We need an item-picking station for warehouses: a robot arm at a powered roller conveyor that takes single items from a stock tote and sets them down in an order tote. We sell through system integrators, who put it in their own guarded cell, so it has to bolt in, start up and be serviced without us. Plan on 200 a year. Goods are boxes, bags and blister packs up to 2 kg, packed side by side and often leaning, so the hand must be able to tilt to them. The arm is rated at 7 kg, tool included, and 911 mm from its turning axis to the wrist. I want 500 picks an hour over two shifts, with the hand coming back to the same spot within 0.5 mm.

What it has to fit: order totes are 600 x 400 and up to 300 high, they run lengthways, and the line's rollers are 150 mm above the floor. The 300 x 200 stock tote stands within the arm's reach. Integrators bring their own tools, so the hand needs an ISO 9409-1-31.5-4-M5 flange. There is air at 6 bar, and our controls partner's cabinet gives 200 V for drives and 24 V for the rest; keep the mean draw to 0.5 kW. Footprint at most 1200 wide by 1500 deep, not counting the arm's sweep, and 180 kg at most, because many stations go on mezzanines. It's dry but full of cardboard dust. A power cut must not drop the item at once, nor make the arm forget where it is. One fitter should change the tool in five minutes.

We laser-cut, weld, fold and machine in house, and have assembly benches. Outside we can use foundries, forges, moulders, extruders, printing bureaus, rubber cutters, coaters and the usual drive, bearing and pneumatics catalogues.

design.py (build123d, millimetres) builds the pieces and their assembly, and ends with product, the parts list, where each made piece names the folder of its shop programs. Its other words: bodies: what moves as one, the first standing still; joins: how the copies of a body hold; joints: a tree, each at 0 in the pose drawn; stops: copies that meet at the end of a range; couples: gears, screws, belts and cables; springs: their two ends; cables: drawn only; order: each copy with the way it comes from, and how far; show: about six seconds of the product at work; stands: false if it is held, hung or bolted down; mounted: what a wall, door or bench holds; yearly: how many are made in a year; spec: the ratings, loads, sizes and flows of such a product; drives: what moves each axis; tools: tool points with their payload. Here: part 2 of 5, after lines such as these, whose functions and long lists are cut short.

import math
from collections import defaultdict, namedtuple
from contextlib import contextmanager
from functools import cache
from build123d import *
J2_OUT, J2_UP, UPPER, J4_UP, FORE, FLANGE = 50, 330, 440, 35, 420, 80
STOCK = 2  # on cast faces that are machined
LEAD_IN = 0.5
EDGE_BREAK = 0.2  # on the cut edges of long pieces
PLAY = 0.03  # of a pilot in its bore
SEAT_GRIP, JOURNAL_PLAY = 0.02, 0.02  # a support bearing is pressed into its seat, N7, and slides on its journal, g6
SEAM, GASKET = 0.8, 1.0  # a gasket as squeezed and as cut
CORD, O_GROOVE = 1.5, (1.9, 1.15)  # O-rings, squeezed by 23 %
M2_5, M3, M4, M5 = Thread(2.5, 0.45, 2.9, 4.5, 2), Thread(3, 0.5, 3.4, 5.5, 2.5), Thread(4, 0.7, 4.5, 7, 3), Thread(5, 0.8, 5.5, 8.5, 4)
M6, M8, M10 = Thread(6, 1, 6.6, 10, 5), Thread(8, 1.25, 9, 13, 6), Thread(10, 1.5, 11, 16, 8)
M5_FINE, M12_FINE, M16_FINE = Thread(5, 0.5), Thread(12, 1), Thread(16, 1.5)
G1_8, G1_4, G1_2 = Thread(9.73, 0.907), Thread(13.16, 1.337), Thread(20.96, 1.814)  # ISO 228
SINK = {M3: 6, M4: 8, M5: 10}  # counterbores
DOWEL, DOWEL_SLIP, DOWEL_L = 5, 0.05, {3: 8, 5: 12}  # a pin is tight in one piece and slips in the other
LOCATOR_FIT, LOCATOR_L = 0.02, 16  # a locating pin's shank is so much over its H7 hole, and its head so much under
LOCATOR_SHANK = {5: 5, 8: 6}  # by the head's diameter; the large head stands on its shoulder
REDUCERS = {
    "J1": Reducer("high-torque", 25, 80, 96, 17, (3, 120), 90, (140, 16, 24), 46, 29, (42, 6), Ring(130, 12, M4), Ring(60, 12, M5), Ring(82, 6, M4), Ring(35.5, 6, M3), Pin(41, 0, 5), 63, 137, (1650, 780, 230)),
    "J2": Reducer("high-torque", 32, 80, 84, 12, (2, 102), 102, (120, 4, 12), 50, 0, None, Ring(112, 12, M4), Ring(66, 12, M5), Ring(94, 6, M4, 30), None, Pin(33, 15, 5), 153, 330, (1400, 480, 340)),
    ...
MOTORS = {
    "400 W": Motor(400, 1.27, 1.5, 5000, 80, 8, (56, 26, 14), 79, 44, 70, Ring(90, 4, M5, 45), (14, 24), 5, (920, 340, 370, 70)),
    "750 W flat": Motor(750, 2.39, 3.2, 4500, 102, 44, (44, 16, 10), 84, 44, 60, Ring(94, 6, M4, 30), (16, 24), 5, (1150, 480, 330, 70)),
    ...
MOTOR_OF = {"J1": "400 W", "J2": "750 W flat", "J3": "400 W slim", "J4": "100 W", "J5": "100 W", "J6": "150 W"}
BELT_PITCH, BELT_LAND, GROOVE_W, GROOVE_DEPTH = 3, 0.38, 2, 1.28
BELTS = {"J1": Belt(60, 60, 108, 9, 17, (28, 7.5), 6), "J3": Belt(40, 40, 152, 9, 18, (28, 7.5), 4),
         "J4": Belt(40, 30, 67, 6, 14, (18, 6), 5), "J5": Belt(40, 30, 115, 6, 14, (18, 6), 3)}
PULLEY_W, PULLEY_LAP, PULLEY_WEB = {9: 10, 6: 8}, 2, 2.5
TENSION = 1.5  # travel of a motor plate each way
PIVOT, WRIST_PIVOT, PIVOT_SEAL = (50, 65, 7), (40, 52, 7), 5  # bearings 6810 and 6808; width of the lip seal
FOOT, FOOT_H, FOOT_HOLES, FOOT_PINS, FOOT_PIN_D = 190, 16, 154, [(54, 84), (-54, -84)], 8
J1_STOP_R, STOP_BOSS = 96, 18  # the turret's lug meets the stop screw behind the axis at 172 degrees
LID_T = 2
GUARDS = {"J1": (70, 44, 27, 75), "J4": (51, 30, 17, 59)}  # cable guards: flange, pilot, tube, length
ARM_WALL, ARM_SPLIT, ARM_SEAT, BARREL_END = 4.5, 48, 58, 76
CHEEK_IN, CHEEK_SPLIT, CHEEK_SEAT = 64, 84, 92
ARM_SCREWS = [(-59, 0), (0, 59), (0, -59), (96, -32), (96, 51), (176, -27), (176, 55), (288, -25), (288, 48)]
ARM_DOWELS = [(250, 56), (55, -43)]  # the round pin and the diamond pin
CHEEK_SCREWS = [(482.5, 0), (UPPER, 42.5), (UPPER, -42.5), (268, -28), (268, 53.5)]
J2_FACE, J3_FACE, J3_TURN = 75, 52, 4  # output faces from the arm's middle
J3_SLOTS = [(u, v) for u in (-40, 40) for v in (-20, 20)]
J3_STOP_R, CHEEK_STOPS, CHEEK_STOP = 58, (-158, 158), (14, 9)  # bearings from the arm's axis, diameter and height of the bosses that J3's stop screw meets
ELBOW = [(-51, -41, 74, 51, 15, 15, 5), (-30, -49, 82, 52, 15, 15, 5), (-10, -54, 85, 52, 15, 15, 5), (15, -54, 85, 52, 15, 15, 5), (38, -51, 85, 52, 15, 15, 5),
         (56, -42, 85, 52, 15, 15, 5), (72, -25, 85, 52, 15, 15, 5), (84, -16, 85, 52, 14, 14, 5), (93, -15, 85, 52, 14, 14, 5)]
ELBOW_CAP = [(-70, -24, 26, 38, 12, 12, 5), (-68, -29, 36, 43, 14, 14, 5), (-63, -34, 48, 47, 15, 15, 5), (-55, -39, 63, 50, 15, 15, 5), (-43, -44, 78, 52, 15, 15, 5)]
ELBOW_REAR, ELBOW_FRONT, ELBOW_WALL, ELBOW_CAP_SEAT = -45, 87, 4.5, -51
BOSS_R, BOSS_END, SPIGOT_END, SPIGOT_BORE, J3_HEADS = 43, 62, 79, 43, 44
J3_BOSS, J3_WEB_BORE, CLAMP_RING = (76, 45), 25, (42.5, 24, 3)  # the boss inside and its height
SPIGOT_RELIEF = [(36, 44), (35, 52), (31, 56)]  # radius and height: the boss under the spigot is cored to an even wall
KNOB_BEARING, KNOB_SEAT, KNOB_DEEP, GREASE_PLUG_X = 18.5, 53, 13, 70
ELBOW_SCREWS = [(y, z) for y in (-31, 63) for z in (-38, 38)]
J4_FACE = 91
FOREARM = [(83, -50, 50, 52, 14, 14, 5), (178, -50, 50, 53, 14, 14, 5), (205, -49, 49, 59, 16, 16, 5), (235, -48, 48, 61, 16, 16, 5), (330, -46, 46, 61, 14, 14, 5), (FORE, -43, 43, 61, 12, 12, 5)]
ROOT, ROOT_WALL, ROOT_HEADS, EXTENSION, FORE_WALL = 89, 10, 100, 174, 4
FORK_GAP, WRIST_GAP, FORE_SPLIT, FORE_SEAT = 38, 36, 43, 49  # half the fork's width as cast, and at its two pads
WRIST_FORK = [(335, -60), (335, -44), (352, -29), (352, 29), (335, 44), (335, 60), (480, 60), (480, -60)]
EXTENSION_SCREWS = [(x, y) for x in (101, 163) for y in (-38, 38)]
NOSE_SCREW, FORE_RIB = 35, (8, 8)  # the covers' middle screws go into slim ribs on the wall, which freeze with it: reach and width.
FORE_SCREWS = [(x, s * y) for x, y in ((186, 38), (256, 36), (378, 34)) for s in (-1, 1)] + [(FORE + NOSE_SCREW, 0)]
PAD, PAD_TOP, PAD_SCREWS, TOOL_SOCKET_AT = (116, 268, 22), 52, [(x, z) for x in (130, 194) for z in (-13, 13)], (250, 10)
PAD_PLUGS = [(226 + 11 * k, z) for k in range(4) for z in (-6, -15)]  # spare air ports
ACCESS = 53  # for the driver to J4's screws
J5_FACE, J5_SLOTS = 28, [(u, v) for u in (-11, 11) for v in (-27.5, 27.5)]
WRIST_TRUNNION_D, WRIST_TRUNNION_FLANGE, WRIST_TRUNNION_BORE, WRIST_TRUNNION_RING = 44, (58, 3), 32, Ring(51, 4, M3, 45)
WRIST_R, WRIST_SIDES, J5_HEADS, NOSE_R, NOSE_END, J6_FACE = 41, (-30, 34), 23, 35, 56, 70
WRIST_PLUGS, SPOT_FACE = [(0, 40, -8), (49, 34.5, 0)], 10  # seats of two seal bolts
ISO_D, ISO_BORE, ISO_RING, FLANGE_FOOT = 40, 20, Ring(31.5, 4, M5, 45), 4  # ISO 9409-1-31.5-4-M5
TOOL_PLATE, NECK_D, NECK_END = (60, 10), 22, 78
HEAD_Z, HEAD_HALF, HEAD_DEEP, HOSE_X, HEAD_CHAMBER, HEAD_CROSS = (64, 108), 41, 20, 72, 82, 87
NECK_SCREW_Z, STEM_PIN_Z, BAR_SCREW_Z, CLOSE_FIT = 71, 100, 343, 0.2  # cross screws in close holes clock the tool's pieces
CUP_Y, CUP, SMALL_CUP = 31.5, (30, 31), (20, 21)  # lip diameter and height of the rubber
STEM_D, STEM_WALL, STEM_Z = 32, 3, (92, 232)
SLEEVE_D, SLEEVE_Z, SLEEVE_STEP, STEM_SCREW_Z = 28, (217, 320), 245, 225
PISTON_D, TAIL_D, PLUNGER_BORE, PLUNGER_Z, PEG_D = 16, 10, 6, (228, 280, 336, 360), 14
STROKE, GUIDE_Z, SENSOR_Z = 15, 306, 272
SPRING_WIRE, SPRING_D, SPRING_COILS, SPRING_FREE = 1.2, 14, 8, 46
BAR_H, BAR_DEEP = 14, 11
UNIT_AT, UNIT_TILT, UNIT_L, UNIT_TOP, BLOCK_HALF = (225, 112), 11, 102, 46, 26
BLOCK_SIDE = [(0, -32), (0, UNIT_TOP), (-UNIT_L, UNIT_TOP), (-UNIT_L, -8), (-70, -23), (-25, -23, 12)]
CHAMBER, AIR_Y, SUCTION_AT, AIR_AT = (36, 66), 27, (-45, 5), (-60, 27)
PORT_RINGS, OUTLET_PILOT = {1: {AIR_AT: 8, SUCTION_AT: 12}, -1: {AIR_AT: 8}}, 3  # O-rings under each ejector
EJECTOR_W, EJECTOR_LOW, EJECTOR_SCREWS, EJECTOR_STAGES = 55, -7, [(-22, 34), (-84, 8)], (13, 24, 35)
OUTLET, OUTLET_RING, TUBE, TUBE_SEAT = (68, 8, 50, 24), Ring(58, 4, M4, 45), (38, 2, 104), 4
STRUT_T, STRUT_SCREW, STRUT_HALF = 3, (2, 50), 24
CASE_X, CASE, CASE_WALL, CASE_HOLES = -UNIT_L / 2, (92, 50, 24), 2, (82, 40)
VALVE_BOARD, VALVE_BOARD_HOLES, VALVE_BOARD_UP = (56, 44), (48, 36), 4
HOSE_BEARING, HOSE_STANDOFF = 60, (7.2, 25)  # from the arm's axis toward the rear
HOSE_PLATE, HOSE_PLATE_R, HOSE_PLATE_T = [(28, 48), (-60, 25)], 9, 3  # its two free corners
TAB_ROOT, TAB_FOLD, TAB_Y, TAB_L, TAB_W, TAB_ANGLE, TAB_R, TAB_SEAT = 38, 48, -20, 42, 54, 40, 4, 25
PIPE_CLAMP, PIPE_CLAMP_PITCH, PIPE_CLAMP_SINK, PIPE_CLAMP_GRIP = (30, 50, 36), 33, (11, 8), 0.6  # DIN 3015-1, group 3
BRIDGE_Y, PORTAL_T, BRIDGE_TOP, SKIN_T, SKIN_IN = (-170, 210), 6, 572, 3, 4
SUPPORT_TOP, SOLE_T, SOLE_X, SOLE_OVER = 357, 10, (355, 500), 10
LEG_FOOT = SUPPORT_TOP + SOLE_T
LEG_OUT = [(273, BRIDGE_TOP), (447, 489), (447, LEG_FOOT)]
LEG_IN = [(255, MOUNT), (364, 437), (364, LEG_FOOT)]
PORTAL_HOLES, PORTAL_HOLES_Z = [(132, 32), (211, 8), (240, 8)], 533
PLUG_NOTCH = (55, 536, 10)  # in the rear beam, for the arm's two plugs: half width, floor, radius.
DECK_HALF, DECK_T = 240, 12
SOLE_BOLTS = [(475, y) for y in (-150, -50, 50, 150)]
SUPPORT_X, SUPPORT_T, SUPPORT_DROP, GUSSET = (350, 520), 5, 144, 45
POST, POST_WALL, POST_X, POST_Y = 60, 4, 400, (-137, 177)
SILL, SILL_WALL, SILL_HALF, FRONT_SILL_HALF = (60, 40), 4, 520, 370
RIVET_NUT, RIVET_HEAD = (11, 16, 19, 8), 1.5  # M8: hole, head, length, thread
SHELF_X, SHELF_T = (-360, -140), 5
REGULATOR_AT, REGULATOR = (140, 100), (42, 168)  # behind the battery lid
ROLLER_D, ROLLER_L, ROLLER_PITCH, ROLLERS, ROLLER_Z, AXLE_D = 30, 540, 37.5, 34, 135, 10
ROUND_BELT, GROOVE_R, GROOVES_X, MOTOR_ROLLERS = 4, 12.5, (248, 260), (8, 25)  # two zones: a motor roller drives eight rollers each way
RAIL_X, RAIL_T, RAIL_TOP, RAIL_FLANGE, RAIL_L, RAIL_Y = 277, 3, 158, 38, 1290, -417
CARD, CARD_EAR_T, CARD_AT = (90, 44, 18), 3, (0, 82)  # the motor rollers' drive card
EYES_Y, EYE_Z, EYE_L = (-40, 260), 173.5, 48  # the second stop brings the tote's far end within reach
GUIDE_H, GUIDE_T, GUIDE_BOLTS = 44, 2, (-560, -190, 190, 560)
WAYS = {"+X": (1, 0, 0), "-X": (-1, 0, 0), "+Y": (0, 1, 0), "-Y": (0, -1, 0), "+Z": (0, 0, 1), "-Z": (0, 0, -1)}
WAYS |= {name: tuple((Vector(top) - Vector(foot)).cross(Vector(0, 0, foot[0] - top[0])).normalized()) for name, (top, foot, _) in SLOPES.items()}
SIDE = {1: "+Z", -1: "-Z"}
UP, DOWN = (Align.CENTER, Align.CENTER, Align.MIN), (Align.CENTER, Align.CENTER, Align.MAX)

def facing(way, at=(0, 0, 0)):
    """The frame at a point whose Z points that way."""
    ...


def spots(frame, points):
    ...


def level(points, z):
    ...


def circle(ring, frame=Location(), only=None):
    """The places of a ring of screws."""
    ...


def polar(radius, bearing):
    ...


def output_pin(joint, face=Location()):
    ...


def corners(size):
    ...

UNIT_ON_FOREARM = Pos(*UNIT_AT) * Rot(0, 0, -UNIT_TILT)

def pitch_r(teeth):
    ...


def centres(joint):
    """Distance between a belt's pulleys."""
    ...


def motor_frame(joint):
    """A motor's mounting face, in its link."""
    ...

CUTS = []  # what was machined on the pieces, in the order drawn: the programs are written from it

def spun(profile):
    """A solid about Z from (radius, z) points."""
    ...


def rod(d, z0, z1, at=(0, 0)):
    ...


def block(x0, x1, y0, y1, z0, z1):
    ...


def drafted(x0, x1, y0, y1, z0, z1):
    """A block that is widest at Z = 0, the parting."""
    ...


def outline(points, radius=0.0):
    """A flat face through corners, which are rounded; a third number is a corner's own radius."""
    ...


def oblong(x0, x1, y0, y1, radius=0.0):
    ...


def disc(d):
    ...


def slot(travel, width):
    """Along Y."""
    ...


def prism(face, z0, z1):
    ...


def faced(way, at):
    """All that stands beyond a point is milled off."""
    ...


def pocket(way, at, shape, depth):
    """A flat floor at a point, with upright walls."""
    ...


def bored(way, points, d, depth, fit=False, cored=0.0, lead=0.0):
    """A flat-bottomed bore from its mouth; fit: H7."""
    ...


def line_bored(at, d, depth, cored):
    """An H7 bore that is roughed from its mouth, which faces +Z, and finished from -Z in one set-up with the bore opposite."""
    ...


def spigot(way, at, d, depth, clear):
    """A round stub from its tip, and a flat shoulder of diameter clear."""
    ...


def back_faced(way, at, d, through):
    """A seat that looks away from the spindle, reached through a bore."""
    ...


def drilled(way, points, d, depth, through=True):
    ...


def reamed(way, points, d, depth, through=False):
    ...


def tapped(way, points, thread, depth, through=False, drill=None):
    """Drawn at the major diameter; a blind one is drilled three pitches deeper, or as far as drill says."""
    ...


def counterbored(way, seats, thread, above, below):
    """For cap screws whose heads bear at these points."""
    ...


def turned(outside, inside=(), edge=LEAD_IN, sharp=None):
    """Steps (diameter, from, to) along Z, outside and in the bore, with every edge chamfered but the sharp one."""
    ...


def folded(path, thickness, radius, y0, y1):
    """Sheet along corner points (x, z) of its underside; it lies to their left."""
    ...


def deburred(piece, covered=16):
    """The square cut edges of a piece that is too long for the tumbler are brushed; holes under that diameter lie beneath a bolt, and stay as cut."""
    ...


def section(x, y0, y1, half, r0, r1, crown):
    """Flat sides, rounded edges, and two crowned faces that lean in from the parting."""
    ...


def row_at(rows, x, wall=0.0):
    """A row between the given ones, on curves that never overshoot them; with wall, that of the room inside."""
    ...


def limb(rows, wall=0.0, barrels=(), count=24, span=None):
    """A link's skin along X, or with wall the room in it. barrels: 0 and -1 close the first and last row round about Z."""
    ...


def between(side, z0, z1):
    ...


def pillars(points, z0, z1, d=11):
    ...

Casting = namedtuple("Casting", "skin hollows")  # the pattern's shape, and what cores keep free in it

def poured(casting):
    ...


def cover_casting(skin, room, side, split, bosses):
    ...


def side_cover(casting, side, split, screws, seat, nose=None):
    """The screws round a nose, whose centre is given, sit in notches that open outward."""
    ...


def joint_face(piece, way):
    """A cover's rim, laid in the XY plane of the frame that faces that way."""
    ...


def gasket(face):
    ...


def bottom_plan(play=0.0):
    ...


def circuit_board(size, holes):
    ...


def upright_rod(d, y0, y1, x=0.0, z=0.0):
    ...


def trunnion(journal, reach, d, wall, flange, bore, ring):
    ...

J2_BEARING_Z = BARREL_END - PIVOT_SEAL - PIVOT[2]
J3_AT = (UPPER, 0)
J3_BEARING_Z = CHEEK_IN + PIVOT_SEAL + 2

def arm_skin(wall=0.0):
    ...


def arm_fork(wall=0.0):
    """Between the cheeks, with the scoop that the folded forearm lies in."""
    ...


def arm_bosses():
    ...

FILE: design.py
@cache
def drive_side_casting():
    j2, j3, motor = REDUCERS["J2"], REDUCERS["J3"], motor_frame("J3")
    raw, seat = between(1, -CHEEK_SPLIT - STOCK, ARM_SPLIT + STOCK), J2_FACE - j2.flange[2]
    with BuildPart() as room:
        add(arm_skin(ARM_WALL) & raw)
        add(arm_fork(ARM_WALL), mode=Mode.SUBTRACT)
        add([rod(128, -80, 13 - seat), rod(104, -90, -CHEEK_IN, J3_AT), block(195, 330, -90, 90, -75.5, -70)], mode=Mode.SUBTRACT)  # seats of both reducers; the motor's web
        add(motor * block(-46, 46, -31, 31, -10, STOCK), mode=Mode.SUBTRACT)
        add(arm_bosses() + pillars(CHEEK_SCREWS[-2:], -90, -72, 13), mode=Mode.SUBTRACT)
        add(motor * prism(oblong(-33.5, 33.5, -31.5, 31.5, 4), -14, 6))
        add([rod(j2.body - 3 * STOCK, -80, -30), rod(j2.flange[0] - 2 * STOCK, -80, -seat - STOCK), rod(j3.body - 3 * STOCK, -CHEEK_SPLIT - STOCK, 3 - CHEEK_IN, J3_AT)])
    stops = [Pos(*J3_AT) * rod(CHEEK_STOP[0], -CHEEK_IN - 1, CHEEK_STOP[1] - CHEEK_IN, polar(J3_STOP_R, bearing)) for bearing in CHEEK_STOPS]
    return Casting(arm_skin() & raw, [arm_fork().cut(*stops), room.part])


@cache
def make_upper_arm():
    j2, j3, motor = REDUCERS["J2"], REDUCERS["J3"], motor_frame("J3")
    seat2, seat3 = J2_FACE - j2.flange[2], J3_FACE + j3.flange[2]
    with BuildPart() as arm:
        poured(drive_side_casting())
        faced("+Z", (0, 0, ARM_SPLIT))
        tapped("+Z", level(ARM_SCREWS, ARM_SPLIT), M5, 12)
        reamed("+Z", level(ARM_DOWELS, ARM_SPLIT), DOWEL, LOCATOR_L / 2)
        bored("+Z", [(*J3_AT, -CHEEK_IN)], j3.flange[0] + 1, seat3 - CHEEK_IN, cored=j3.body - 3 * STOCK)
        bored("+Z", [(*J3_AT, -seat3)], j3.body, CHEEK_SPLIT + STOCK + 1 - seat3, fit=True, cored=j3.body - 3 * STOCK, lead=LEAD_IN)
        tapped("+Z", circle(j3.fixing, Pos(*J3_AT, -seat3)), M3, 7)
        faced("-Z", (0, 0, -CHEEK_SPLIT))
        tapped("-Z", level(CHEEK_SCREWS, -CHEEK_SPLIT), M4, 7.5, drill=9)
        bored("-Z", [(0, 0, -BARREL_END - 1)], j2.flange[0] + 1, BARREL_END + 1 - seat2, cored=j2.body - 3 * STOCK)
        bored("-Z", [(0, 0, -seat2)], j2.body, 14, fit=True, cored=j2.body - 3 * STOCK, lead=LEAD_IN)
        tapped("-Z", circle(j2.fixing, Pos(0, 0, -seat2)), M4, 9.5)
        pocket("-Z", motor.position, Rot(0, 0, J3_TURN) * oblong(-48, 48, -32.5, 32.5, 6), 2 * STOCK)
        tapped("-Z", spots(motor, J3_SLOTS), M4, 8.5)
    return arm.part


@cache
def cable_side_casting():
    raw = between(1, ARM_SPLIT - STOCK, CHEEK_SPLIT + STOCK)
    with BuildPart() as room:
        add(arm_skin(ARM_WALL) & raw)
        add(arm_fork(ARM_WALL), mode=Mode.SUBTRACT)
        add([rod(PIVOT[1] + 13, J2_BEARING_Z - 3, 80), rod(104, CHEEK_IN, J3_BEARING_Z + PIVOT[2] + 3, J3_AT)], mode=Mode.SUBTRACT)
        add(arm_bosses() + pillars(CHEEK_SCREWS, CHEEK_SPLIT - 15, 90, 13), mode=Mode.SUBTRACT)
        add([rod(PIVOT[1] - 3 * STOCK, ARM_SPLIT + 1, 80), rod(PIVOT[1] - 3 * STOCK, CHEEK_IN - 3, CHEEK_SPLIT, J3_AT)])
    return Casting(arm_skin() & raw, [arm_fork(), room.part])


@cache
def make_upper_arm_cable_side():
    with BuildPart() as arm:
        poured(cable_side_casting())
        faced("-Z", (0, 0, ARM_SPLIT))
        reamed("-Z", level(ARM_DOWELS, ARM_SPLIT), DOWEL, LOCATOR_L / 2 + 1)
        drilled("-Z", level(ARM_SCREWS, ARM_SPLIT), M5.clear, ARM_SEAT - ARM_SPLIT)
        bored("-Z", [(*J3_AT, CHEEK_IN)], PIVOT[1] - SEAT_GRIP, J3_BEARING_Z + PIVOT[2] - CHEEK_IN, fit=True, cored=PIVOT[1] - 3 * STOCK, lead=LEAD_IN)
        faced("+Z", (0, 0, CHEEK_SPLIT))
        bored("+Z", [(0, 0, BARREL_END + 0.3)], PIVOT[1] - SEAT_GRIP, BARREL_END + 0.3 - J2_BEARING_Z, fit=True, cored=PIVOT[1] - 3 * STOCK, lead=0.8)
        bored("+Z", level(ARM_SCREWS, BARREL_END + 2), SINK[M5], BARREL_END + 2 - ARM_SEAT)
        tapped("+Z", level(CHEEK_SCREWS, CHEEK_SPLIT), M4, 8)
    return arm.part


@cache
def cheek_cover_casting(side):
    return cover_casting(arm_skin(), arm_skin(ARM_WALL), side, CHEEK_SPLIT, pillars(CHEEK_SCREWS, -130, 130, 13))


@cache
def make_cheek_cover(side):
    with BuildPart() as cover:
        side_cover(cheek_cover_casting(side), side, CHEEK_SPLIT, CHEEK_SCREWS, CHEEK_SEAT, J3_AT)
    return cover.part


@cache
def make_cheek_gasket():
    return gasket(joint_face(make_cheek_cover(1), "+Z"))


# ------------------------------------------------------------------ elbow
def along_x(d, x0, x1, y=0.0, z=0.0):
    return facing("+X", (0, y, z)) * rod(d, x0, x1)


def at_x(x, points):
    return [(x, y, z) for y, z in points]


KNOB_AT, ELBOW_TOP = polar(J3_STOP_R, KNOB_BEARING), ELBOW[-1][2]


@cache
def elbow_casting():
    j4, tip = REDUCERS["J4"], SPIGOT_END + STOCK
    seat, stub = J4_FACE - j4.flange[2], PIVOT[0] / 2 + STOCK
    with BuildPart() as skin:
        add(limb(ELBOW, count=18) & drafted(ELBOW_REAR - STOCK - 1, ELBOW_FRONT + STOCK + 1, -100, 100, -60, 60))
        add(spun([(0, -BOSS_END - STOCK), (BOSS_R - 1, -BOSS_END - STOCK), (BOSS_R + 0.5, -30), (BOSS_R + 0.5, 30), (BOSS_R - 1, BOSS_END + STOCK), (stub + 1, BOSS_END + STOCK), (stub, tip), (0, tip)]))
        add(Pos(*KNOB_AT) * spun([(0, -KNOB_SEAT - STOCK), (STOP_BOSS / 2, -KNOB_SEAT - STOCK), (STOP_BOSS / 2 + 0.5, 4 - KNOB_SEAT), (0, 4 - KNOB_SEAT)]))
    with BuildPart() as room:
        add(limb(ELBOW, ELBOW_WALL, count=18) & block(-60, seat - 10, -100, 100, -60, 60))
        add([along_x(13, -60, ELBOW_REAR + 14, *p) for p in ELBOW_SCREWS], mode=Mode.SUBTRACT)
        add([rod(J3_BOSS[0], -60, -J3_BOSS[1]), rod(CLAMP_RING[0] - 1.5, -60, STOCK - J3_HEADS), rod(STOP_BOSS, -60, KNOB_DEEP - KNOB_SEAT, KNOB_AT)], mode=Mode.SUBTRACT)
        add(spun([(0, SPIGOT_RELIEF[0][1]), *SPIGOT_RELIEF, (0, SPIGOT_RELIEF[-1][1])]))
        add([rod(SPIGOT_BORE - 2 * STOCK, 0, tip), along_x(j4.body - 3 * STOCK, 50, 95, J4_UP), along_x(j4.flange[0] - 2 * STOCK, seat + STOCK, 95, J4_UP)])
    return Casting(skin.part, [room.part])


@cache
def make_elbow_housing():
    j3, j4 = REDUCERS["J3"], REDUCERS["J4"]
    seat = J4_FACE - j4.flange[2]
    with BuildPart() as elbow:
        poured(elbow_casting())
        faced("-Z", (0, 0, -BOSS_END))
        bored("-Z", [(0, 0, -BOSS_END)], j3.output, BOSS_END - J3_FACE, fit=True, lead=LEAD_IN)
        bored("-Z", [(0, 0, -J3_FACE)], J3_WEB_BORE, J3_FACE - J3_HEADS + STOCK + 1)
        back_faced("-Z", (0, 0, -J3_HEADS), SPIGOT_BORE, J3_WEB_BORE)
        drilled("-Z", circle(j3.carrying, Pos(0, 0, -J3_FACE)), j3.carrying.thread.clear, J3_FACE - J3_HEADS)
        reamed("-Z", output_pin("J3", Pos(0, 0, -J3_FACE)), j3.pin.d, J3_FACE - J3_BOSS[1], through=True)
        bored("-Z", [(*KNOB_AT, -KNOB_SEAT - STOCK)], STOP_BOSS + 2, STOCK)
        tapped("-Z", [(*KNOB_AT, -KNOB_SEAT)], M8, KNOB_DEEP, through=True)
        faced("+Z", (0, 0, SPIGOT_END))
        spigot("+Z", (0, 0, SPIGOT_END), PIVOT[0] - JOURNAL_PLAY, SPIGOT_END - BOSS_END, 2 * BOSS_R + 2)
        bored("+Z", [(0, 0, SPIGOT_END)], SPIGOT_BORE, 33, cored=SPIGOT_BORE - 2 * STOCK, lead=LEAD_IN)
        faced("+X", (ELBOW_FRONT, 0, 0))
        bored("+X", [(ELBOW_FRONT, J4_UP, 0)], j4.flange[0] + 1, ELBOW_FRONT - seat, cored=j4.body - 3 * STOCK)
        bored("+X", [(seat, J4_UP, 0)], j4.body, 11, fit=True, cored=j4.body - 3 * STOCK, lead=LEAD_IN)
        tapped("+X", circle(j4.fixing, facing("+X", (seat, J4_UP, 0))), M3, 7, drill=8)
        faced("-X", (ELBOW_REAR, 0, 0))
        tapped("-X", at_x(ELBOW_REAR, ELBOW_SCREWS), M4, 8)
        tapped("+Y", [(GREASE_PLUG_X, ELBOW_TOP, 0)], M6, 8)  # the way from this plug to J4's gear is left out
    return elbow.part


@cache
def make_j3_clamp_ring():
    """Spreads the load of J3's screws over the casting."""
    (outer, inner, thick), screws = CLAMP_RING, REDUCERS["J3"].carrying
    with BuildPart() as ring:
        turned([(outer, 0, thick)], [(inner, 0, thick)], 0.3)
        drilled("+Z", circle(screws, Pos(0, 0, thick)), screws.thread.clear, thick)
    return ring.part


@cache
def elbow_cover_casting():
    rim = ELBOW_REAR - SEAM + STOCK
    room = limb(ELBOW_CAP, 4, count=6, span=(ELBOW_CAP[0][0] + 5, ELBOW_CAP[-1][0])).cut(*[along_x(13, -80, -40, *p) for p in ELBOW_SCREWS])
    return Casting(limb(ELBOW_CAP, count=12) & block(-100, rim, -100, 100, -100, 100), [room])


@cache
def make_elbow_cover():
    with BuildPart() as cover:
        poured(elbow_cover_casting())
        faced("+X", (ELBOW_REAR - SEAM, 0, 0))
        counterbored("-X", at_x(ELBOW_CAP_SEAT, ELBOW_SCREWS), M4, 16, ELBOW_REAR - SEAM - ELBOW_CAP_SEAT)
    return cover.part


@cache
def make_elbow_gasket():
    return gasket(joint_face(make_elbow_cover(), "-X"))


# ------------------------------------------------------------------ forearm
J5_AT = (FORE, 0)


@cache
def forearm_skin(wall=0.0):
    return limb(FOREARM, wall, barrels=(-1,))


def wrist_fork():
    """Each cheek has a pad; that of the drive side is machined for the wrist's seal."""
    pads = [rod(2 * WRIST_R, WRIST_GAP, FORK_GAP, J5_AT), rod(2 * WRIST_R, -FORK_GAP, STOCK - WRIST_GAP, J5_AT)]
    return prism(outline(WRIST_FORK, 5), -FORK_GAP, FORK_GAP).cut(*pads)


@cache
def forearm_casting():
    raw, motor, j5 = FORE_SPLIT + STOCK, motor_frame("J5"), REDUCERS["J5"]
    with BuildPart() as skin:
        add(forearm_skin() & drafted(ROOT - STOCK - 1, 500, -100, 100, -raw, raw))
        add(drafted(PAD[0], PAD[1], 40, PAD_TOP + STOCK, -PAD[2], PAD[2]))
    with BuildPart() as room:
        add(forearm_skin(FORE_WALL) & block(ROOT + ROOT_WALL, 500, -100, 100, -raw, raw))
        add(prism(Face(outline(WRIST_FORK, 5).outer_wire().offset_2d(FORE_WALL + 1)), -50, 50), mode=Mode.SUBTRACT)
        add(along_x(51, ROOT, ROOT_HEADS + STOCK), mode=Mode.SUBTRACT)
        add(block(EXTENSION - 4.5, EXTENSION + 4.5, -60, 60, -50, 50) - facing("+X") * prism(oblong(-39, 39, -34, 34, 12), ROOT, FORE), mode=Mode.SUBTRACT)  # rib under the covers' ends
        add([block(EXTENSION, 350, -60, 60, -35, -30.5), motor * block(-19, 19, -32, 32, -9, STOCK)], mode=Mode.SUBTRACT)  # the motor's web
        for side in SIDE:
            ends = side * (FORE_SPLIT - 13), side * 50
            ribs = [prism(Pos(x, y + math.copysign(FORE_RIB[0] / 2, y)) * slot(*FORE_RIB), *ends) for x, y in FORE_SCREWS[2:4]]
            add(pillars(EXTENSION_SCREWS + FORE_SCREWS[:2], *ends, 13) + ribs, mode=Mode.SUBTRACT)
        add([upright_rod(13, PAD_TOP - 14, 60, x, z) for x, z in PAD_SCREWS], mode=Mode.SUBTRACT)
        add([motor * prism(oblong(-22.5, 22.5, -21.5, 21.5, 3), -12, 6), along_x(ACCESS, 326, 356), along_x(GUARDS["J4"][1] - 3 * STOCK, ROOT - 10, ROOT + 20)])
    bores = [rod(j5.body - 3 * STOCK, -raw, 3 - WRIST_GAP, J5_AT), rod(WRIST_TRUNNION_D - 3 * STOCK, WRIST_GAP - 3, raw, J5_AT)]
    return Casting(skin.part, [wrist_fork().fuse(*bores), room.part])


@cache
def make_forearm():
    j4, j5, pilot, motor = REDUCERS["J4"], REDUCERS["J5"], GUARDS["J4"][1], motor_frame("J5")
    cheek = FORE_SPLIT - WRIST_GAP
    with BuildPart() as forearm:
        poured(forearm_casting())
        for side in SIDE:
            faced(SIDE[side], (0, 0, side * FORE_SPLIT))
            tapped(SIDE[side], level(EXTENSION_SCREWS + FORE_SCREWS[:4], side * FORE_SPLIT), M4, 7.5)
            tapped(SIDE[side], level(FORE_SCREWS[4:], side * FORE_SPLIT), M4, cheek, through=True)
        bored("-Z", [(*J5_AT, -FORE_SPLIT)], j5.body, cheek + STOCK + 1, fit=True, cored=j5.body - 3 * STOCK, lead=LEAD_IN)
        back_faced("-Z", (*J5_AT, -WRIST_GAP), 2 * WRIST_R + 4, j5.body)
        tapped("-Z", circle(j5.fixing, Pos(*J5_AT, -FORE_SPLIT)), M3, cheek, through=True)
        pocket("-Z", motor.position, oblong(-27, 27, -35, 35, 5), 2 * STOCK)
        tapped("-Z", spots(motor, J5_SLOTS), M3, 9, through=True)
        line_bored((*J5_AT, FORE_SPLIT), WRIST_TRUNNION_D, cheek + 1, WRIST_TRUNNION_D - 3 * STOCK)
        tapped("+Z", circle(WRIST_TRUNNION_RING, Pos(*J5_AT, FORE_SPLIT)), M3, cheek, through=True)
        faced("-X", (ROOT, 0, 0))
        bored("-X", [(ROOT, 0, 0)], j4.output, J4_FACE - ROOT, fit=True, lead=LEAD_IN)
        bored("-X", [(J4_FACE, 0, 0)], pilot, 12, cored=pilot - 3 * STOCK, lead=LEAD_IN)
        back_faced("-X", (ROOT_HEADS, 0, 0), 52, pilot)
        drilled("-X", circle(j4.carrying, facing("-X", (J4_FACE, 0, 0))), M4.clear, ROOT_HEADS - J4_FACE)
        reamed("-X", output_pin("J4", facing("+X", (J4_FACE, 0, 0))), j4.pin.d, ROOT_HEADS + STOCK - J4_FACE, through=True)
        faced("+Y", (0, PAD_TOP, 0))
        tapped("+Y", [(x, PAD_TOP, z) for x, z in PAD_SCREWS], M5, 9)
        tapped("+Y", [(x, PAD_TOP, z) for x, z in PAD_PLUGS], M5, 10, through=True)
        tapped("+Y", [(TOOL_SOCKET_AT[0], PAD_TOP, TOOL_SOCKET_AT[1])], M16_FINE, 10, through=True)
        CUTS.append(dict(kind="deburr", blank=forearm.part))  # the rim of the root face is brushed
        bevel = Solid.make_loft([section(*row_at(FOREARM, ROOT + s, 2 * EDGE_BREAK - s)) for s in (-1, 1)])
        add(block(ROOT - 1, ROOT + 1, -60, 60, -48, 48) - bevel, mode=Mode.SUBTRACT)
    return forearm.part


def forearm_side_casting(x0, x1, screws):
    """A side plate of the forearm from x0 to x1; both sides take the same one."""
    raw = FORE_SPLIT + SEAM - STOCK
    skin = forearm_skin() & Pos(0, 0, raw) * drafted(x0, x1, -100, 100, 0, 30)
    room = forearm_skin(FORE_WALL) & block(x0 + FORE_WALL, x1 - FORE_WALL, -100, 100, raw - 5, 100)
    return Casting(skin, [room.cut(*pillars(screws, 30, 70, 11.5))])


@cache
def forearm_cover_casting():
    return forearm_side_casting(EXTENSION + 0.5, 500, FORE_SCREWS)


@cache
def extension_cover_casting():
    return forearm_side_casting(ROOT, EXTENSION - 0.5, EXTENSION_SCREWS)


@cache
def make_forearm_cover():
    with BuildPart() as cover:
        side_cover(forearm_cover_casting(), 1, FORE_SPLIT, FORE_SCREWS, FORE_SEAT, J5_AT)
    return cover.part


@cache
def make_extension_cover():
    with BuildPart() as cover:
        side_cover(extension_cover_casting(), 1, FORE_SPLIT, EXTENSION_SCREWS, FORE_SEAT)
    return cover.part


@cache
def make_forearm_gasket():
    return gasket(joint_face(make_forearm_cover(), "+Z"))


@cache
def make_extension_gasket():
    return gasket(joint_face(make_extension_cover(), "+Z"))


J5_BEARING_Z = WRIST_SIDES[1] - WRIST_PIVOT[2] - 0.5


@cache
def make_j5_trunnion():
    with BuildPart() as pin:
        trunnion(WRIST_PIVOT[0], FORE_SPLIT - J5_BEARING_Z + 1, WRIST_TRUNNION_D, FORE_SPLIT - WRIST_GAP, WRIST_TRUNNION_FLANGE, WRIST_TRUNNION_BORE, WRIST_TRUNNION_RING)
    return pin.part


# ------------------------------------------------------------------ wrist
@cache
def wrist_casting():
    low, high, tip = WRIST_SIDES[0] - STOCK, WRIST_SIDES[1] + STOCK, NOSE_END + STOCK + 1
    with BuildPart() as skin:
        add(spun([(0, low), (WRIST_R - 2, low), (WRIST_R - 0.7, low + 4), (WRIST_R, 0), (WRIST_R - 0.7, high - 4), (WRIST_R - 2, high), (0, high)]))
        add(facing("+X") * Rot(0, 0, 90) * spun([(0, 5), (27, 5), (28, 26), (NOSE_R, 44), (NOSE_R, 70), (0, 70)]) & drafted(-60, tip, -60, 60, -40, 40))
    with BuildPart() as room:
        add([rod(2 * WRIST_R - 10, STOCK - J5_HEADS, J5_BEARING_Z - 4), rod(WRIST_PIVOT[1] - 3 * STOCK, 0, high), along_x(43, 0, tip + 1)])
    return Casting(skin.part, [room.part])


@cache
def make_wrist_body():
    j5, j6 = REDUCERS["J5"], REDUCERS["J6"]
    low, high = WRIST_SIDES
    with BuildPart() as wrist:
        poured(wrist_casting())
        bored("-Z", [(0, 0, low - 6)], 2 * WRIST_R + 4, 6)
        bored("-Z", [(0, 0, low)], j5.output, -low - J5_FACE, fit=True, lead=LEAD_IN)
        drilled("-Z", circle(j5.carrying, Pos(0, 0, -J5_FACE)), M3.clear, J5_FACE - J5_HEADS + STOCK)
        reamed("-Z", output_pin("J5", Pos(0, 0, -J5_FACE)), j5.pin.d, J5_FACE - J5_HEADS + STOCK, through=True)
        faced("+Z", (0, 0, high))
        bored("+Z", [(0, 0, high)], WRIST_PIVOT[1] - SEAT_GRIP, high - J5_BEARING_Z, fit=True, cored=WRIST_PIVOT[1] - 3 * STOCK, lead=LEAD_IN)
        bored("+Z", [(0, 0, STOCK - J5_HEADS)], 40, STOCK)
        faced("+X", (NOSE_END, 0, 0))
        bored("+X", [(NOSE_END, 0, 0)], j6.body, 24, fit=True, cored=43, lead=LEAD_IN)
        tapped("+X", circle(j6.fixing, facing("+X", (NOSE_END, 0, 0))), M3, 7)
        for (x, y, z), wall in zip(WRIST_PLUGS, (5, 10)):
            bored("+Y", [(x, y + 1.5, z)], SPOT_FACE, 1.5)
            tapped("+Y", [(x, y, z)], M5, wall, through=True)
    return wrist.part


ISO_PIN = (ISO_RING.pcd / 2, 0)


@cache
def make_tool_flange():
    """ISO 9409-1-31.5-4-M5; Z = 0 on the J6 output."""
    j6, top = REDUCERS["J6"], FLANGE - J6_FACE
    with BuildPart() as flange:
        turned([(ISO_BORE - PLAY, -1.5, 0), (j6.output + 1, 0, FLANGE_FOOT), (ISO_D - 0.02, FLANGE_FOOT, top)], [(0, -1.5, top - 6), (ISO_BORE, top - 6, top)], 0.4)
        drilled("+Z", circle(j6.carrying, Pos(0, 0, FLANGE_FOOT)), M3.clear, FLANGE_FOOT)
        reamed("+Z", output_pin("J6", Pos(0, 0, FLANGE_FOOT)), j6.pin.d, FLANGE_FOOT, through=True)
        tapped("+Z", circle(ISO_RING, Pos(0, 0, top)), M5, top, through=True)
        reamed("+Z", [(*ISO_PIN, top)], DOWEL, 6)
    return flange.part

# ------------------------------------------------------------------ belt drives
def grooves(teeth):
    r = pitch_r(teeth) - BELT_LAND - GROOVE_DEPTH
    one = outline([(r, -GROOVE_W / 2), (r + 5, -GROOVE_W / 2), (r + 5, GROOVE_W / 2), (r, GROOVE_W / 2)])
    one = (Pos(GROOVE_W / 2, 0) * one + Pos(r + GROOVE_W / 2, 0) * disc(GROOVE_W)).face()
    return [Rot(0, 0, 360 * k / teeth) * one for k in range(teeth)]


@cache
def make_reducer_pulley(joint):
    """HTD 3M; Z = 0 on the end of the reducer's input."""
    r, b = REDUCERS[joint], BELTS[joint]
    low = PULLEY_LAP - PULLEY_W[b.width]
    with BuildPart() as pulley:
        turned([(round(2 * (pitch_r(b.driven) - BELT_LAND), 2), low, PULLEY_LAP)],
               [(r.turning.pcd + 6.5, low, -PULLEY_WEB), (r.bore, -PULLEY_WEB, 0), (r.stub[0] + PLAY, 0, PULLEY_LAP)], 0.3)
        drilled("-Z", circle(r.turning, Pos(0, 0, -PULLEY_WEB)), 3.2, PULLEY_WEB)
        add([prism(g, low, PULLEY_LAP) for g in grooves(b.driven)], mode=Mode.SUBTRACT)
        CUTS.append(dict(kind="teeth", way="+Z", points=[(0, 0, PULLEY_LAP)], teeth=b.driven, root=pitch_r(b.driven) - BELT_LAND - GROOVE_DEPTH, width=GROOVE_W, depth=PULLEY_LAP - low))
    return pulley.part


SPACED = (1, 2, 4, 5)  # the rear holes of the J1 and J4 reducers that carry a motor plate, clear of the belt


def harness_hole(joint):
    return round(GUARDS[joint][2] + 2 * TENSION + 1)


def plate_slots(joint):
    """In the motor's frame."""
    if joint in ("J3", "J5"):
        return J3_SLOTS if joint == "J3" else J5_SLOTS
    return [p[:2] for p in circle(REDUCERS[joint].back, Pos(-centres(joint), 0), SPACED)]


SLOT_THREAD = {"J1": M4, "J3": M4, "J4": M4, "J5": M3}


@cache
def make_motor_plate(joint):
    """Slides on its slots to tension the belt; Z = 0 on the motor's face."""
    motor, thick, slots, screw = MOTORS[MOTOR_OF[joint]], BELTS[joint].plate, plate_slots(joint), SLOT_THREAD[joint]
    xs, half = [x for x, _ in slots] + [motor.side / 2 - 6], max(motor.side / 2 + 1, max(y for _, y in slots) + screw.d + 2.5)
    x0, x1 = min(min(xs), 6 - motor.side / 2) - max(7, thick + 3), max(xs) + 7
    with BuildPart() as plate:
        with BuildSketch():
            add(oblong(x0, x1, -half, half, 6))
            Circle(motor.pilot / 2 + 0.15, mode=Mode.SUBTRACT)
            with Locations(*slots):
                SlotCenterToCenter(2 * TENSION, screw.clear, mode=Mode.SUBTRACT)
            if joint in GUARDS:
                with Locations((-centres(joint), 0)):
                    Circle(harness_hole(joint) / 2, mode=Mode.SUBTRACT)
        extrude(amount=thick)
        tapped("+Z", circle(motor.fixing, Pos(0, 0, thick)), motor.fixing.thread, thick, through=True)
    return plate.part


# ------------------------------------------------------------------ suction tool
@cache
def make_tool_adapter():
    plate, thick = TOOL_PLATE
    with BuildPart() as adapter:
        turned([(ISO_BORE - PLAY, -4, 0), (plate, 0, thick), (NECK_D - PLAY, thick, NECK_END)])
        drilled("-Z", circle(ISO_RING), M5.clear, thick)
        reamed("-Z", [(*ISO_PIN, 0)], DOWEL + DOWEL_SLIP, 7)
        tapped("-X", [(-NECK_D / 2, 0, NECK_SCREW_Z)], M6, NECK_D, through=True)
    return adapter.part


def milled(shape, z0, z1):
    """The outline of a piece that is cut from a block."""
    add(prism(shape, z0, z1))
    CUTS.append(dict(kind="block", shape=shape, low=z0, high=z1))


CUP_PORTS = [(0, -CUP_Y), (0, CUP_Y)]
HEAD_NOSE = HOSE_X + 18


@cache
def make_tool_head():
    top, bottom = HEAD_Z
    half = [(-HEAD_DEEP, HEAD_HALF), (12, HEAD_HALF), (30, 17), (HEAD_NOSE, 17)]
    with BuildPart() as head:
        milled(outline(half + [(x, -y) for x, y in half[::-1]], 7), top, bottom)
        bored("-Z", [(0, 0, top)], NECK_D, NECK_END - top, fit=True, lead=LEAD_IN)
        tapped("-Z", [(HOSE_X, 0, top)], G1_2, 14, drill=HEAD_CROSS + 5 - top)
        tapped("-Z", level(CUP_PORTS, top), G1_8, 9, drill=24)
        bored("+Z", [(0, 0, bottom)], STEM_D + 0.1, bottom - STEM_Z[0], lead=LEAD_IN)
        bored("+Z", [(0, 0, STEM_Z[0])], STEM_D - 2 * STEM_WALL, STEM_Z[0] - HEAD_CHAMBER)
        tapped("+Z", level(CUP_PORTS, bottom), G1_8, 9, drill=24)
        tapped("+X", [(HEAD_NOSE, 0, HEAD_CROSS)], G1_8, 8, drill=HEAD_NOSE - 11)  # joins the hose's port to the stem
        drilled("-X", [(-HEAD_DEEP, 0, NECK_SCREW_Z)], M6.d + CLOSE_FIT, HEAD_DEEP - NECK_D / 2 + 1)
        tapped("-X", [(-HEAD_DEEP, 0, STEM_PIN_Z)], M4, HEAD_DEEP - STEM_D / 2 + 0.5, through=True)
    return head.part


@cache
def make_stem():
    with BuildPart() as stem:
        with BuildSketch(Plane.XY.offset(STEM_Z[0])):
            Circle(STEM_D / 2)
            Circle(STEM_D / 2 - STEM_WALL, mode=Mode.SUBTRACT)
        extrude(amount=STEM_Z[1] - STEM_Z[0])
        drilled("+X", [(STEM_D / 2, 0, STEM_SCREW_Z)], M4.clear, STEM_WALL + 1)
        drilled("-X", [(-STEM_D / 2, 0, STEM_PIN_Z)], M4.d + CLOSE_FIT, STEM_WALL + 1)
    return stem.part


@cache
def make_guide_sleeve():
    top, bottom = SLEEVE_Z
    inner = STEM_D - 2 * STEM_WALL - 0.35  # bonded in the drawn tube
    with BuildPart() as sleeve:
        turned([(inner, top, STEM_Z[1]), (SLEEVE_D, STEM_Z[1], bottom)], [(TAIL_D, top, SLEEVE_STEP), (PISTON_D, SLEEVE_STEP, bottom)], sharp=(TAIL_D / 2, SLEEVE_STEP))
        pocket("+X", (PISTON_D / 2 - 1, 0, GUIDE_Z - STROKE / 2), slot(STROKE, M3.head + 0.1), 8)
        tapped("+X", [(inner / 2, 0, STEM_SCREW_Z)], M4, (inner - TAIL_D) / 2 + 0.5, through=True)
        tapped("-X", [(-SLEEVE_D / 2, 0, SENSOR_Z)], M5_FINE, (SLEEVE_D - PISTON_D) / 2 + 0.5, through=True)
    return sleeve.part


GUIDE_SEAT = PISTON_D / 2 - 0.5


@cache
def make_plunger():
    tail, piston, peg, tip = PLUNGER_Z
    with BuildPart() as plunger:
        turned([(TAIL_D - 0.06, tail, piston), (PISTON_D - 0.06, piston, peg), (PEG_D - PLAY, peg, tip)], [(PLUNGER_BORE, tail, tip)], 0.4)
        tapped("+Z", [(0, 0, tip)], G1_8, 9)
        bored("+X", [(PISTON_D / 2, 0, GUIDE_Z)], SINK[M3], PISTON_D / 2 - GUIDE_SEAT)
        tapped("+X", [(GUIDE_SEAT, 0, GUIDE_Z)], M3, 5, through=True)
        tapped("+X", [(PEG_D / 2, 0, BAR_SCREW_Z)], M4, (PEG_D - PLUNGER_BORE) / 2 + 1, through=True)
    return plunger.part


@cache
def make_cup_bar():
    top = PLUNGER_Z[2]
    with BuildPart() as bar:
        milled(oblong(-BAR_DEEP, BAR_DEEP, -HEAD_HALF, HEAD_HALF, 7), top, top + BAR_H)
        bored("-Z", [(0, 0, top)], PEG_D, BAR_H + 0.5, fit=True, lead=LEAD_IN)
        tapped("+Z", level(CUP_PORTS, top + BAR_H), G1_8, BAR_H, through=True)
        drilled("+X", [(BAR_DEEP, 0, BAR_SCREW_Z)], M4.d + CLOSE_FIT, BAR_DEEP - PEG_D / 2 + 1)
    return bar.part


@cache
def make_plunger_spring():
    with BuildPart() as spring:
        Cylinder(SPRING_D / 2, PLUNGER_Z[1] - SLEEVE_STEP, align=UP)
        Hole(SPRING_D / 2 - SPRING_WIRE)
    return spring.part


# ------------------------------------------------------------------ vacuum unit
AT_CASE = facing("+Y", (CASE_X, UNIT_TOP, 0))
CASE_SCREWS = corners(CASE_HOLES)


@cache
def make_vacuum_block():
    with BuildPart() as manifold:
        milled(outline(BLOCK_SIDE, 3), -BLOCK_HALF, BLOCK_HALF)
        bored("+X", [(0, 0, 0)], CHAMBER[0] + 2 * O_GROOVE[0], O_GROOVE[1])
        bored("+X", [(-O_GROOVE[1], 0, 0)], CHAMBER[0], CHAMBER[1] - O_GROOVE[1])
        tapped("+X", circle(OUTLET_RING, facing("+X")), M4, 9)
        tapped("-X", [(-UNIT_L, AIR_Y, 0)], G1_4, 12, drill=UNIT_L + AIR_AT[0] + 3)
        drilled("+Z", [(*SUCTION_AT, BLOCK_HALF)], 10, BLOCK_HALF - 10)  # only the right ejector draws from the chamber
        drilled("+Z", [(*AIR_AT, BLOCK_HALF)], 6, 2 * BLOCK_HALF)
        for side in SIDE:
            tapped(SIDE[side], level(EJECTOR_SCREWS, side * BLOCK_HALF), M4, 12)
        tapped("+Y", spots(AT_CASE, corners(VALVE_BOARD_HOLES)), M3, 7)
        tapped("+Y", spots(AT_CASE, CASE_SCREWS), M3, 10)
    return manifold.part


@cache
def make_outlet_flange():
    flange, thick, collar, length = OUTLET
    with BuildPart() as outlet:
        turned([(CHAMBER[0] - 0.1, -OUTLET_PILOT, 0), (flange, 0, thick), (collar, thick, length)], [(CHAMBER[0] - 6, -OUTLET_PILOT, TUBE_SEAT), (TUBE[0] + 0.1, TUBE_SEAT, length)], 0.8)
        drilled("-Z", circle(OUTLET_RING), M4.clear, thick)
    return outlet.part


@cache
def make_outlet_tube():
    with BuildPart() as tube:
        Cylinder(TUBE[0] / 2, TUBE[2], align=UP)
        Hole(TUBE[0] / 2 - TUBE[1])
    return tube.part


AT_STRUT = Rot(-90, 0, 0)  # the bracket's frame in the forearm's: Z up


@cache
def make_vacuum_bracket():
    """A channel on the forearm whose two forked legs carry the ejectors."""
    unit = AT_STRUT.inverse() * UNIT_ON_FOREARM
    def leg(x):
        foot = (PAD_TOP - (unit * Pos(x, 0)).position.Z) / math.cos(math.radians(UNIT_TILT))
        return [(p[0], p[2]) for p in spots(unit, [(x, foot), (x, STRUT_SCREW[0] + 8)])]
    y, z = STRUT_SCREW
    half = [(z + 8, y + 9), (z + 8, -12), (STRUT_HALF, -46), (STRUT_HALF, -120)]
    fork = outline(half + [(-u, v) for u, v in half[::-1]]) - outline([(z - 8, y + 10), (z - 8, -10), (7, -42), (-7, -42), (8 - z, -10), (8 - z, y + 10)])
    with BuildPart() as bracket:
        folded(leg(-UNIT_L - STRUT_T)[::-1] + leg(STRUT_T), STRUT_T, 4, -z - 8, z + 8)
        add(unit * Plane((0, 0, 0), x_dir=(0, 0, 1), z_dir=(-1, 0, 0)).location * prism(fork.face(), -40, 140), mode=Mode.INTERSECT)
        add([unit * along_x(M5.clear, -120, 20, y, s * z) for s in SIDE] + [rod(M5.clear, PAD_TOP - 1, PAD_TOP + 4, p) for p in PAD_SCREWS], mode=Mode.SUBTRACT)
    return bracket.part


HOSE_PLATE_ON_ARM = facing("-Z", (UPPER, 0, HOSE_PLATE_T - CHEEK_SEAT - HOSE_STANDOFF[1])) * Rot(0, 0, -HOSE_BEARING)
NOSE_SCREWS = [p for p in CHEEK_SCREWS if p[0] >= UPPER]
HOSE_PLATE_SCREWS = [p[:2] for p in spots(HOSE_PLATE_ON_ARM.inverse(), NOSE_SCREWS)]
AT_TAB = Pos(TAB_FOLD, TAB_Y) * Rot(0, TAB_ANGLE, 0)
PIPE_CLAMP_SCREWS = [(0, s * PIPE_CLAMP_PITCH / 2) for s in SIDE]


@cache
def make_hose_bracket():
    """A plate on the three screws round the cheek's nose; its tab leans in behind the elbow, and carries the air hose's clamp."""
    tip, low, high = (AT_TAB * Pos(TAB_L, 0)).position, TAB_Y - TAB_W / 2, TAB_Y + TAB_W / 2
    plan = outline([(TAB_ROOT, low), (TAB_FOLD + TAB_L, low, 0), (TAB_FOLD + TAB_L, high, 0), (TAB_ROOT, high, TAB_R), *HOSE_PLATE], HOSE_PLATE_R)
    with BuildPart() as bracket:
        folded([(HOSE_PLATE[-1][0], 0), (TAB_FOLD, 0), (tip.X, tip.Z)], HOSE_PLATE_T, TAB_R, low, HOSE_PLATE[0][1])
        add(prism(plan, -TAB_L, TAB_L), mode=Mode.INTERSECT)
        fillet(bracket.edges().filter_by(AT_TAB.z_axis).group_by(Axis.X)[-1], TAB_R)
        add([rod(HOSE_STANDOFF[0], 0, HOSE_PLATE_T, p) for p in HOSE_PLATE_SCREWS], mode=Mode.SUBTRACT)
        add([AT_TAB * Pos(TAB_SEAT, 0) * rod(M6.clear, -1, HOSE_PLATE_T + 1, p) for p in PIPE_CLAMP_SCREWS], mode=Mode.SUBTRACT)
    return bracket.part


@cache
def make_valve_board():
    return circuit_board(VALVE_BOARD, VALVE_BOARD_HOLES)


CASE_PORT_Z, CASE_PORT_Y, CASE_PORT_D = 10.5, 7, 7


def case_face():
    return (oblong(-CASE[0] / 2, CASE[0] / 2, -CASE[1] / 2, CASE[1] / 2, 3) - [Pos(*p) * disc(M3.clear) for p in CASE_SCREWS]).face()


@cache
def make_board_case():
    """A frame; the leads are threaded through its ends and screwed down before the lid goes on."""
    length, width, height = CASE
    with BuildPart() as case:
        extrude(case_face(), height)
        with BuildSketch():
            Rectangle(length - 2 * CASE_WALL, width - 2 * CASE_WALL)
            with Locations(*CASE_SCREWS):
                RectangleRounded(8, 8, 2, mode=Mode.SUBTRACT)
        extrude(amount=height, mode=Mode.SUBTRACT)
        add([along_x(CASE_PORT_D, -length, length, s * CASE_PORT_Y, CASE_PORT_Z) for s in SIDE], mode=Mode.SUBTRACT)
    return case.part


@cache
def make_case_lid():
    with BuildPart() as lid:
        extrude(case_face(), LID_T)
    return lid.part


# ------------------------------------------------------------------ bridge and conveyor
BRIDGE_MID, BRIDGE_DEEP = sum(BRIDGE_Y) / 2, BRIDGE_Y[1] - BRIDGE_Y[0]
REGULATOR_SCREWS = [(0, -30), (0, 30)]


@cache
def make_portal_plate():
    """A leg of the portal; the steep edge at its inner end is butt-welded to a beam."""
    with BuildPart() as plate:
        extrude(outline([(*LEG_OUT[0], 0), *LEG_OUT[1:], *LEG_IN[:0:-1], (*LEG_IN[0], 0)], 3), PORTAL_T)
    return plate.part


@cache
def make_beam(notched):
    x, floor, radius = PLUG_NOTCH
    half = [LEG_IN[0], LEG_OUT[0]] + [(x, BRIDGE_TOP, 3), (x, floor, radius)] * notched
    with BuildPart() as beam:
        with BuildSketch():
            add(outline(half + [(-p[0], *p[1:]) for p in half[::-1]]))
            for x, d in PORTAL_HOLES:
                with Locations((-x, PORTAL_HOLES_Z), (x, PORTAL_HOLES_Z)):
                    Circle(d / 2, mode=Mode.SUBTRACT)
        extrude(amount=PORTAL_T)
        deburred(beam.part, covered=0)
    return beam.part


@cache
def make_deck():
    with BuildPart() as deck:
        extrude(oblong(-DECK_HALF, DECK_HALF, BRIDGE_Y[0] - 4, BRIDGE_Y[1] + 4, 6), DECK_T)
        add(Rot(0, 0, -90) * prism(bottom_plan(-2), 0, DECK_T), mode=Mode.SUBTRACT)  # the arm's bottom plate comes off through it
        tapped("+Z", level(corners((FOOT_HOLES, FOOT_HOLES)), DECK_T), M10, DECK_T, through=True)
        reamed("+Z", spots(Rot(0, 0, -90), level(FOOT_PINS, DECK_T)), LOCATOR_SHANK[FOOT_PIN_D], DECK_T, through=True)
        tapped("+Z", spots(Pos(*REGULATOR_AT, DECK_T), REGULATOR_SCREWS), M5, DECK_T, through=True)
        deburred(deck.part)
    return deck.part


SKIN_HALF = BRIDGE_DEEP / 2 - PORTAL_T


@cache
def make_outer_skin():
    (x0, z0), (x1, z1), _ = LEG_OUT
    inset = SKIN_IN + SKIN_T
    with BuildPart() as skin:
        folded([(x0 - 50, z0 - inset), (x0 - 2, z0 - inset), (x1 - inset, z1 - 4), (x1 - inset, LEG_FOOT)], SKIN_T, 4, -SKIN_HALF, SKIN_HALF)
        deburred(skin.part)
    return skin.part


@cache
def make_inner_skin():
    (x0, z0), (x1, z1), _ = LEG_IN
    with BuildPart() as skin:
        folded([(x0 + 2, z0 + 3.5), (x1 + SKIN_IN, z1 + 2.5), (x1 + SKIN_IN, LEG_FOOT)], SKIN_T, 4, -SKIN_HALF, SKIN_HALF)
        deburred(skin.part)
    return skin.part


SOLE_HALF = BRIDGE_DEEP / 2 + SOLE_OVER


@cache
def make_sole_plate():
    with BuildPart() as sole:
        extrude(oblong(*SOLE_X, -SOLE_HALF, SOLE_HALF, 5), SOLE_T)
        with Locations(*SOLE_BOLTS):
            Hole(5)
        deburred(sole.part)
    return sole.part


@cache
def make_side_support():
    """X across the channel, Y outward from the conveyor, Z = 0 on its top."""
    y0, y1 = SUPPORT_X
    half, low = SOLE_HALF + 4, -SUPPORT_DROP
    with BuildPart() as support:
        folded([(-half, low), (-half, -SUPPORT_T), (half, -SUPPORT_T), (half, low)], SUPPORT_T, 6, y0, y1)
        add(facing("+X") * prism(outline([(y0, low), (y0 + GUSSET, low), (y0, low + GUSSET)]), -300, 300), mode=Mode.SUBTRACT)
        add([rod(M8.clear, -SUPPORT_T - 1, 1, (y, x)) for x, y in SOLE_BOLTS], mode=Mode.SUBTRACT)
        deburred(support.part)
    return support.part


def box_tube(width, height, wall, z0, z1):
    with BuildSketch(Plane.XY.offset(z0), mode=Mode.PRIVATE) as ring:
        RectangleRounded(width, height, 2 * wall)
        RectangleRounded(width - 2 * wall, height - 2 * wall, wall, mode=Mode.SUBTRACT)
    extrude(ring.sketch, z1 - z0)


POST_L = SUPPORT_TOP - SUPPORT_T - SILL[1]
RAIL_BOLT_X = RAIL_X + 24


@cache
def make_post():
    with BuildPart() as post:
        box_tube(POST, POST, POST_WALL, 0, POST_L)
        drilled("+X", [(POST / 2, 0, 30)], 6, POST_WALL)  # vent for welding
        deburred(post.part, covered=0)
    return post.part


@cache
def make_sill(half):
    with BuildPart() as sill:
        box_tube(*SILL, SILL_WALL, -half, half)
        drilled("+Y", [(0, SILL[1] / 2, s * RAIL_BOLT_X) for s in SIDE], RIVET_NUT[0], SILL_WALL)
        drilled("+Y", [(0, SILL[1] / 2, s * (half - 25)) for s in SIDE], M10.clear, SILL[1])  # floor anchors
        deburred(sill.part)
    return sill.part


@cache
def make_tote_shelf():
    with BuildPart() as shelf:
        extrude(oblong(*SHELF_X, BRIDGE_Y[0], BRIDGE_Y[1], 6), SHELF_T)
        deburred(shelf.part)
    return shelf.part


ROLLER_Y = [(k - (ROLLERS - 1) / 2) * ROLLER_PITCH for k in range(ROLLERS)]
RAIL_BOLTS_Y = [s * (y - RAIL_Y) for y in POST_Y for s in SIDE]
RAIL_FOOT, GUIDE_X = SILL[1] + RIVET_HEAD, RAIL_X + 3
AT_CARD = facing("+X", (RAIL_X + RAIL_T, *CARD_AT))
CARD_SCREWS = [(s * (CARD[0] / 2 + 6), 0) for s in SIDE]


@cache
def make_side_rail():
    outer, low = RAIL_X + RAIL_FLANGE, RAIL_FOOT
    with BuildPart() as rail:
        folded([(outer, RAIL_TOP), (RAIL_X, RAIL_TOP), (RAIL_X, low), (outer, low)], RAIL_T, 3, -RAIL_L / 2, RAIL_L / 2)
        add([along_x(M8.d + 0.3 if k in MOTOR_ROLLERS else M6.clear, RAIL_X - 1, RAIL_X + 4, y, ROLLER_Z) for k, y in enumerate(ROLLER_Y)], mode=Mode.SUBTRACT)
        add([rod(M8.clear, low - 1, RAIL_TOP + 1, (RAIL_BOLT_X, y)) for y in RAIL_BOLTS_Y], mode=Mode.SUBTRACT)  # the upper holes pass the key
        add([rod(M6.clear, RAIL_TOP - RAIL_T - 1, RAIL_TOP + 1, (RAIL_BOLT_X, y)) for y in GUIDE_BOLTS], mode=Mode.SUBTRACT)
        add([AT_CARD * rod(M4.clear, -RAIL_T - 1, 1, p) for p in CARD_SCREWS], mode=Mode.SUBTRACT)
        deburred(rail.part)
    return rail.part


@cache
def make_tote_guide():
    x = GUIDE_X
    with BuildPart() as guide:
        folded([(x + 16, RAIL_TOP + GUIDE_H + 4), (x, RAIL_TOP + GUIDE_H - 16), (x, RAIL_TOP), (RAIL_X + RAIL_FLANGE + 4, RAIL_TOP)], GUIDE_T, 2, -RAIL_L / 2, RAIL_L / 2)
        add([rod(M6.clear, RAIL_TOP - 1, RAIL_TOP + 3, (RAIL_BOLT_X, y)) for y in GUIDE_BOLTS], mode=Mode.SUBTRACT)
        add([along_x(M12_FINE.d + 0.3, x - 1, x + 3, y, EYE_Z) for y in EYES_Y], mode=Mode.SUBTRACT)
        deburred(guide.part)
    return guide.part


# ------------------------------------------------------------------ bought: fasteners
WASHERS = {M3: (3.2, 7, 0.5), M4: (4.3, 9, 0.8), M8: (8.4, 16, 1.6), M10: (10.5, 20, 2)}  # ISO 7089
NUTS = {M4: (7, 3.2, 5), M6: (10, 5.2, 7), M8: (13, 6.8, 9.2), M12_FINE: (18, 10.8, 15)}  # across flats; heights to ISO 4032 and ISO 10511
SPACER_D, STANDOFF, POST_HEX, POST_THREAD = 6, (4.2, 8), 7, 8


def hexagon(across, z0, z1):
    r = across / math.sqrt(3)
    return prism(outline([(r * math.cos(k * math.pi / 3), r * math.sin(k * math.pi / 3)) for k in range(6)]), z0, z1)


def ring_solid(inner, outer, z0, z1):
    return spun([(inner / 2, z0), (outer / 2, z0), (outer / 2, z1), (inner / 2, z1)])


def threads(points, thread, depth, way="+Z", male=False):
    """For a bought piece's entry: threads that begin at these points and run against that way."""
    return [{"male": male, "d": thread.d, "pitch": thread.pitch, "from": list(p), "to": list(Vector(p) - Vector(WAYS[way]) * depth)} for p in points]


@cache
def make_cap_screw(thread, length):
    d, r, tip = thread.d, thread.head / 2, 0.12 * thread.d
    with BuildPart() as screw:
        add(spun([(0, -length), (d / 2 - tip, -length), (d / 2, tip - length), (d / 2, 0), (r, 0), (r, 0.9 * d), (r - 0.08 * d, d), (0, d)]))
        add(hexagon(thread.key, 0.45 * d, d), mode=Mode.SUBTRACT)
    return screw.part


@cache
def make_set_screw(thread, length):
    d, tip = thread.d, 0.12 * thread.d
    with BuildPart() as screw:
        add(spun([(0, -length), (d / 2 - tip, -length), (d / 2, tip - length), (d / 2, 0), (0, 0)]))
        add(hexagon(d / 2, -d / 2, 0), mode=Mode.SUBTRACT)
    return screw.part


@cache
def make_sleeve(inner, outer, length):
    """A washer, spacer or stand-off."""
    with BuildPart() as sleeve:
        add(ring_solid(inner, outer, 0, length))
    return sleeve.part


@cache
def make_dowel(d):
    with BuildPart() as pin:
        Cylinder(d / 2, DOWEL_L[d], align=UP)
        chamfer(pin.edges().filter_by(GeomType.CIRCLE), d / 10)
    return pin.part


@cache
def make_locating_pin(d, diamond=False):
    """Its shank lies under Z = 0; a diamond head locates across X only."""
    half, shank, head = LOCATOR_L / 2, (LOCATOR_SHANK[d] + LOCATOR_FIT) / 2, (d - LOCATOR_FIT) / 2
    with BuildPart() as pin:
        add(spun([(0, -half), (shank - 0.5, -half), (shank, 0.5 - half), (shank, 0), (head, 0), (head, half - 1.5), (head - 0.5, half), (0, half)]))
        if diamond:
            with BuildSketch():
                Circle(d)
                Polygon((0.36 * d, 0), (0, 0.76 * d), (-0.36 * d, 0), (0, -0.76 * d), align=None, mode=Mode.SUBTRACT)
            extrude(amount=half, mode=Mode.SUBTRACT)
    return pin.part
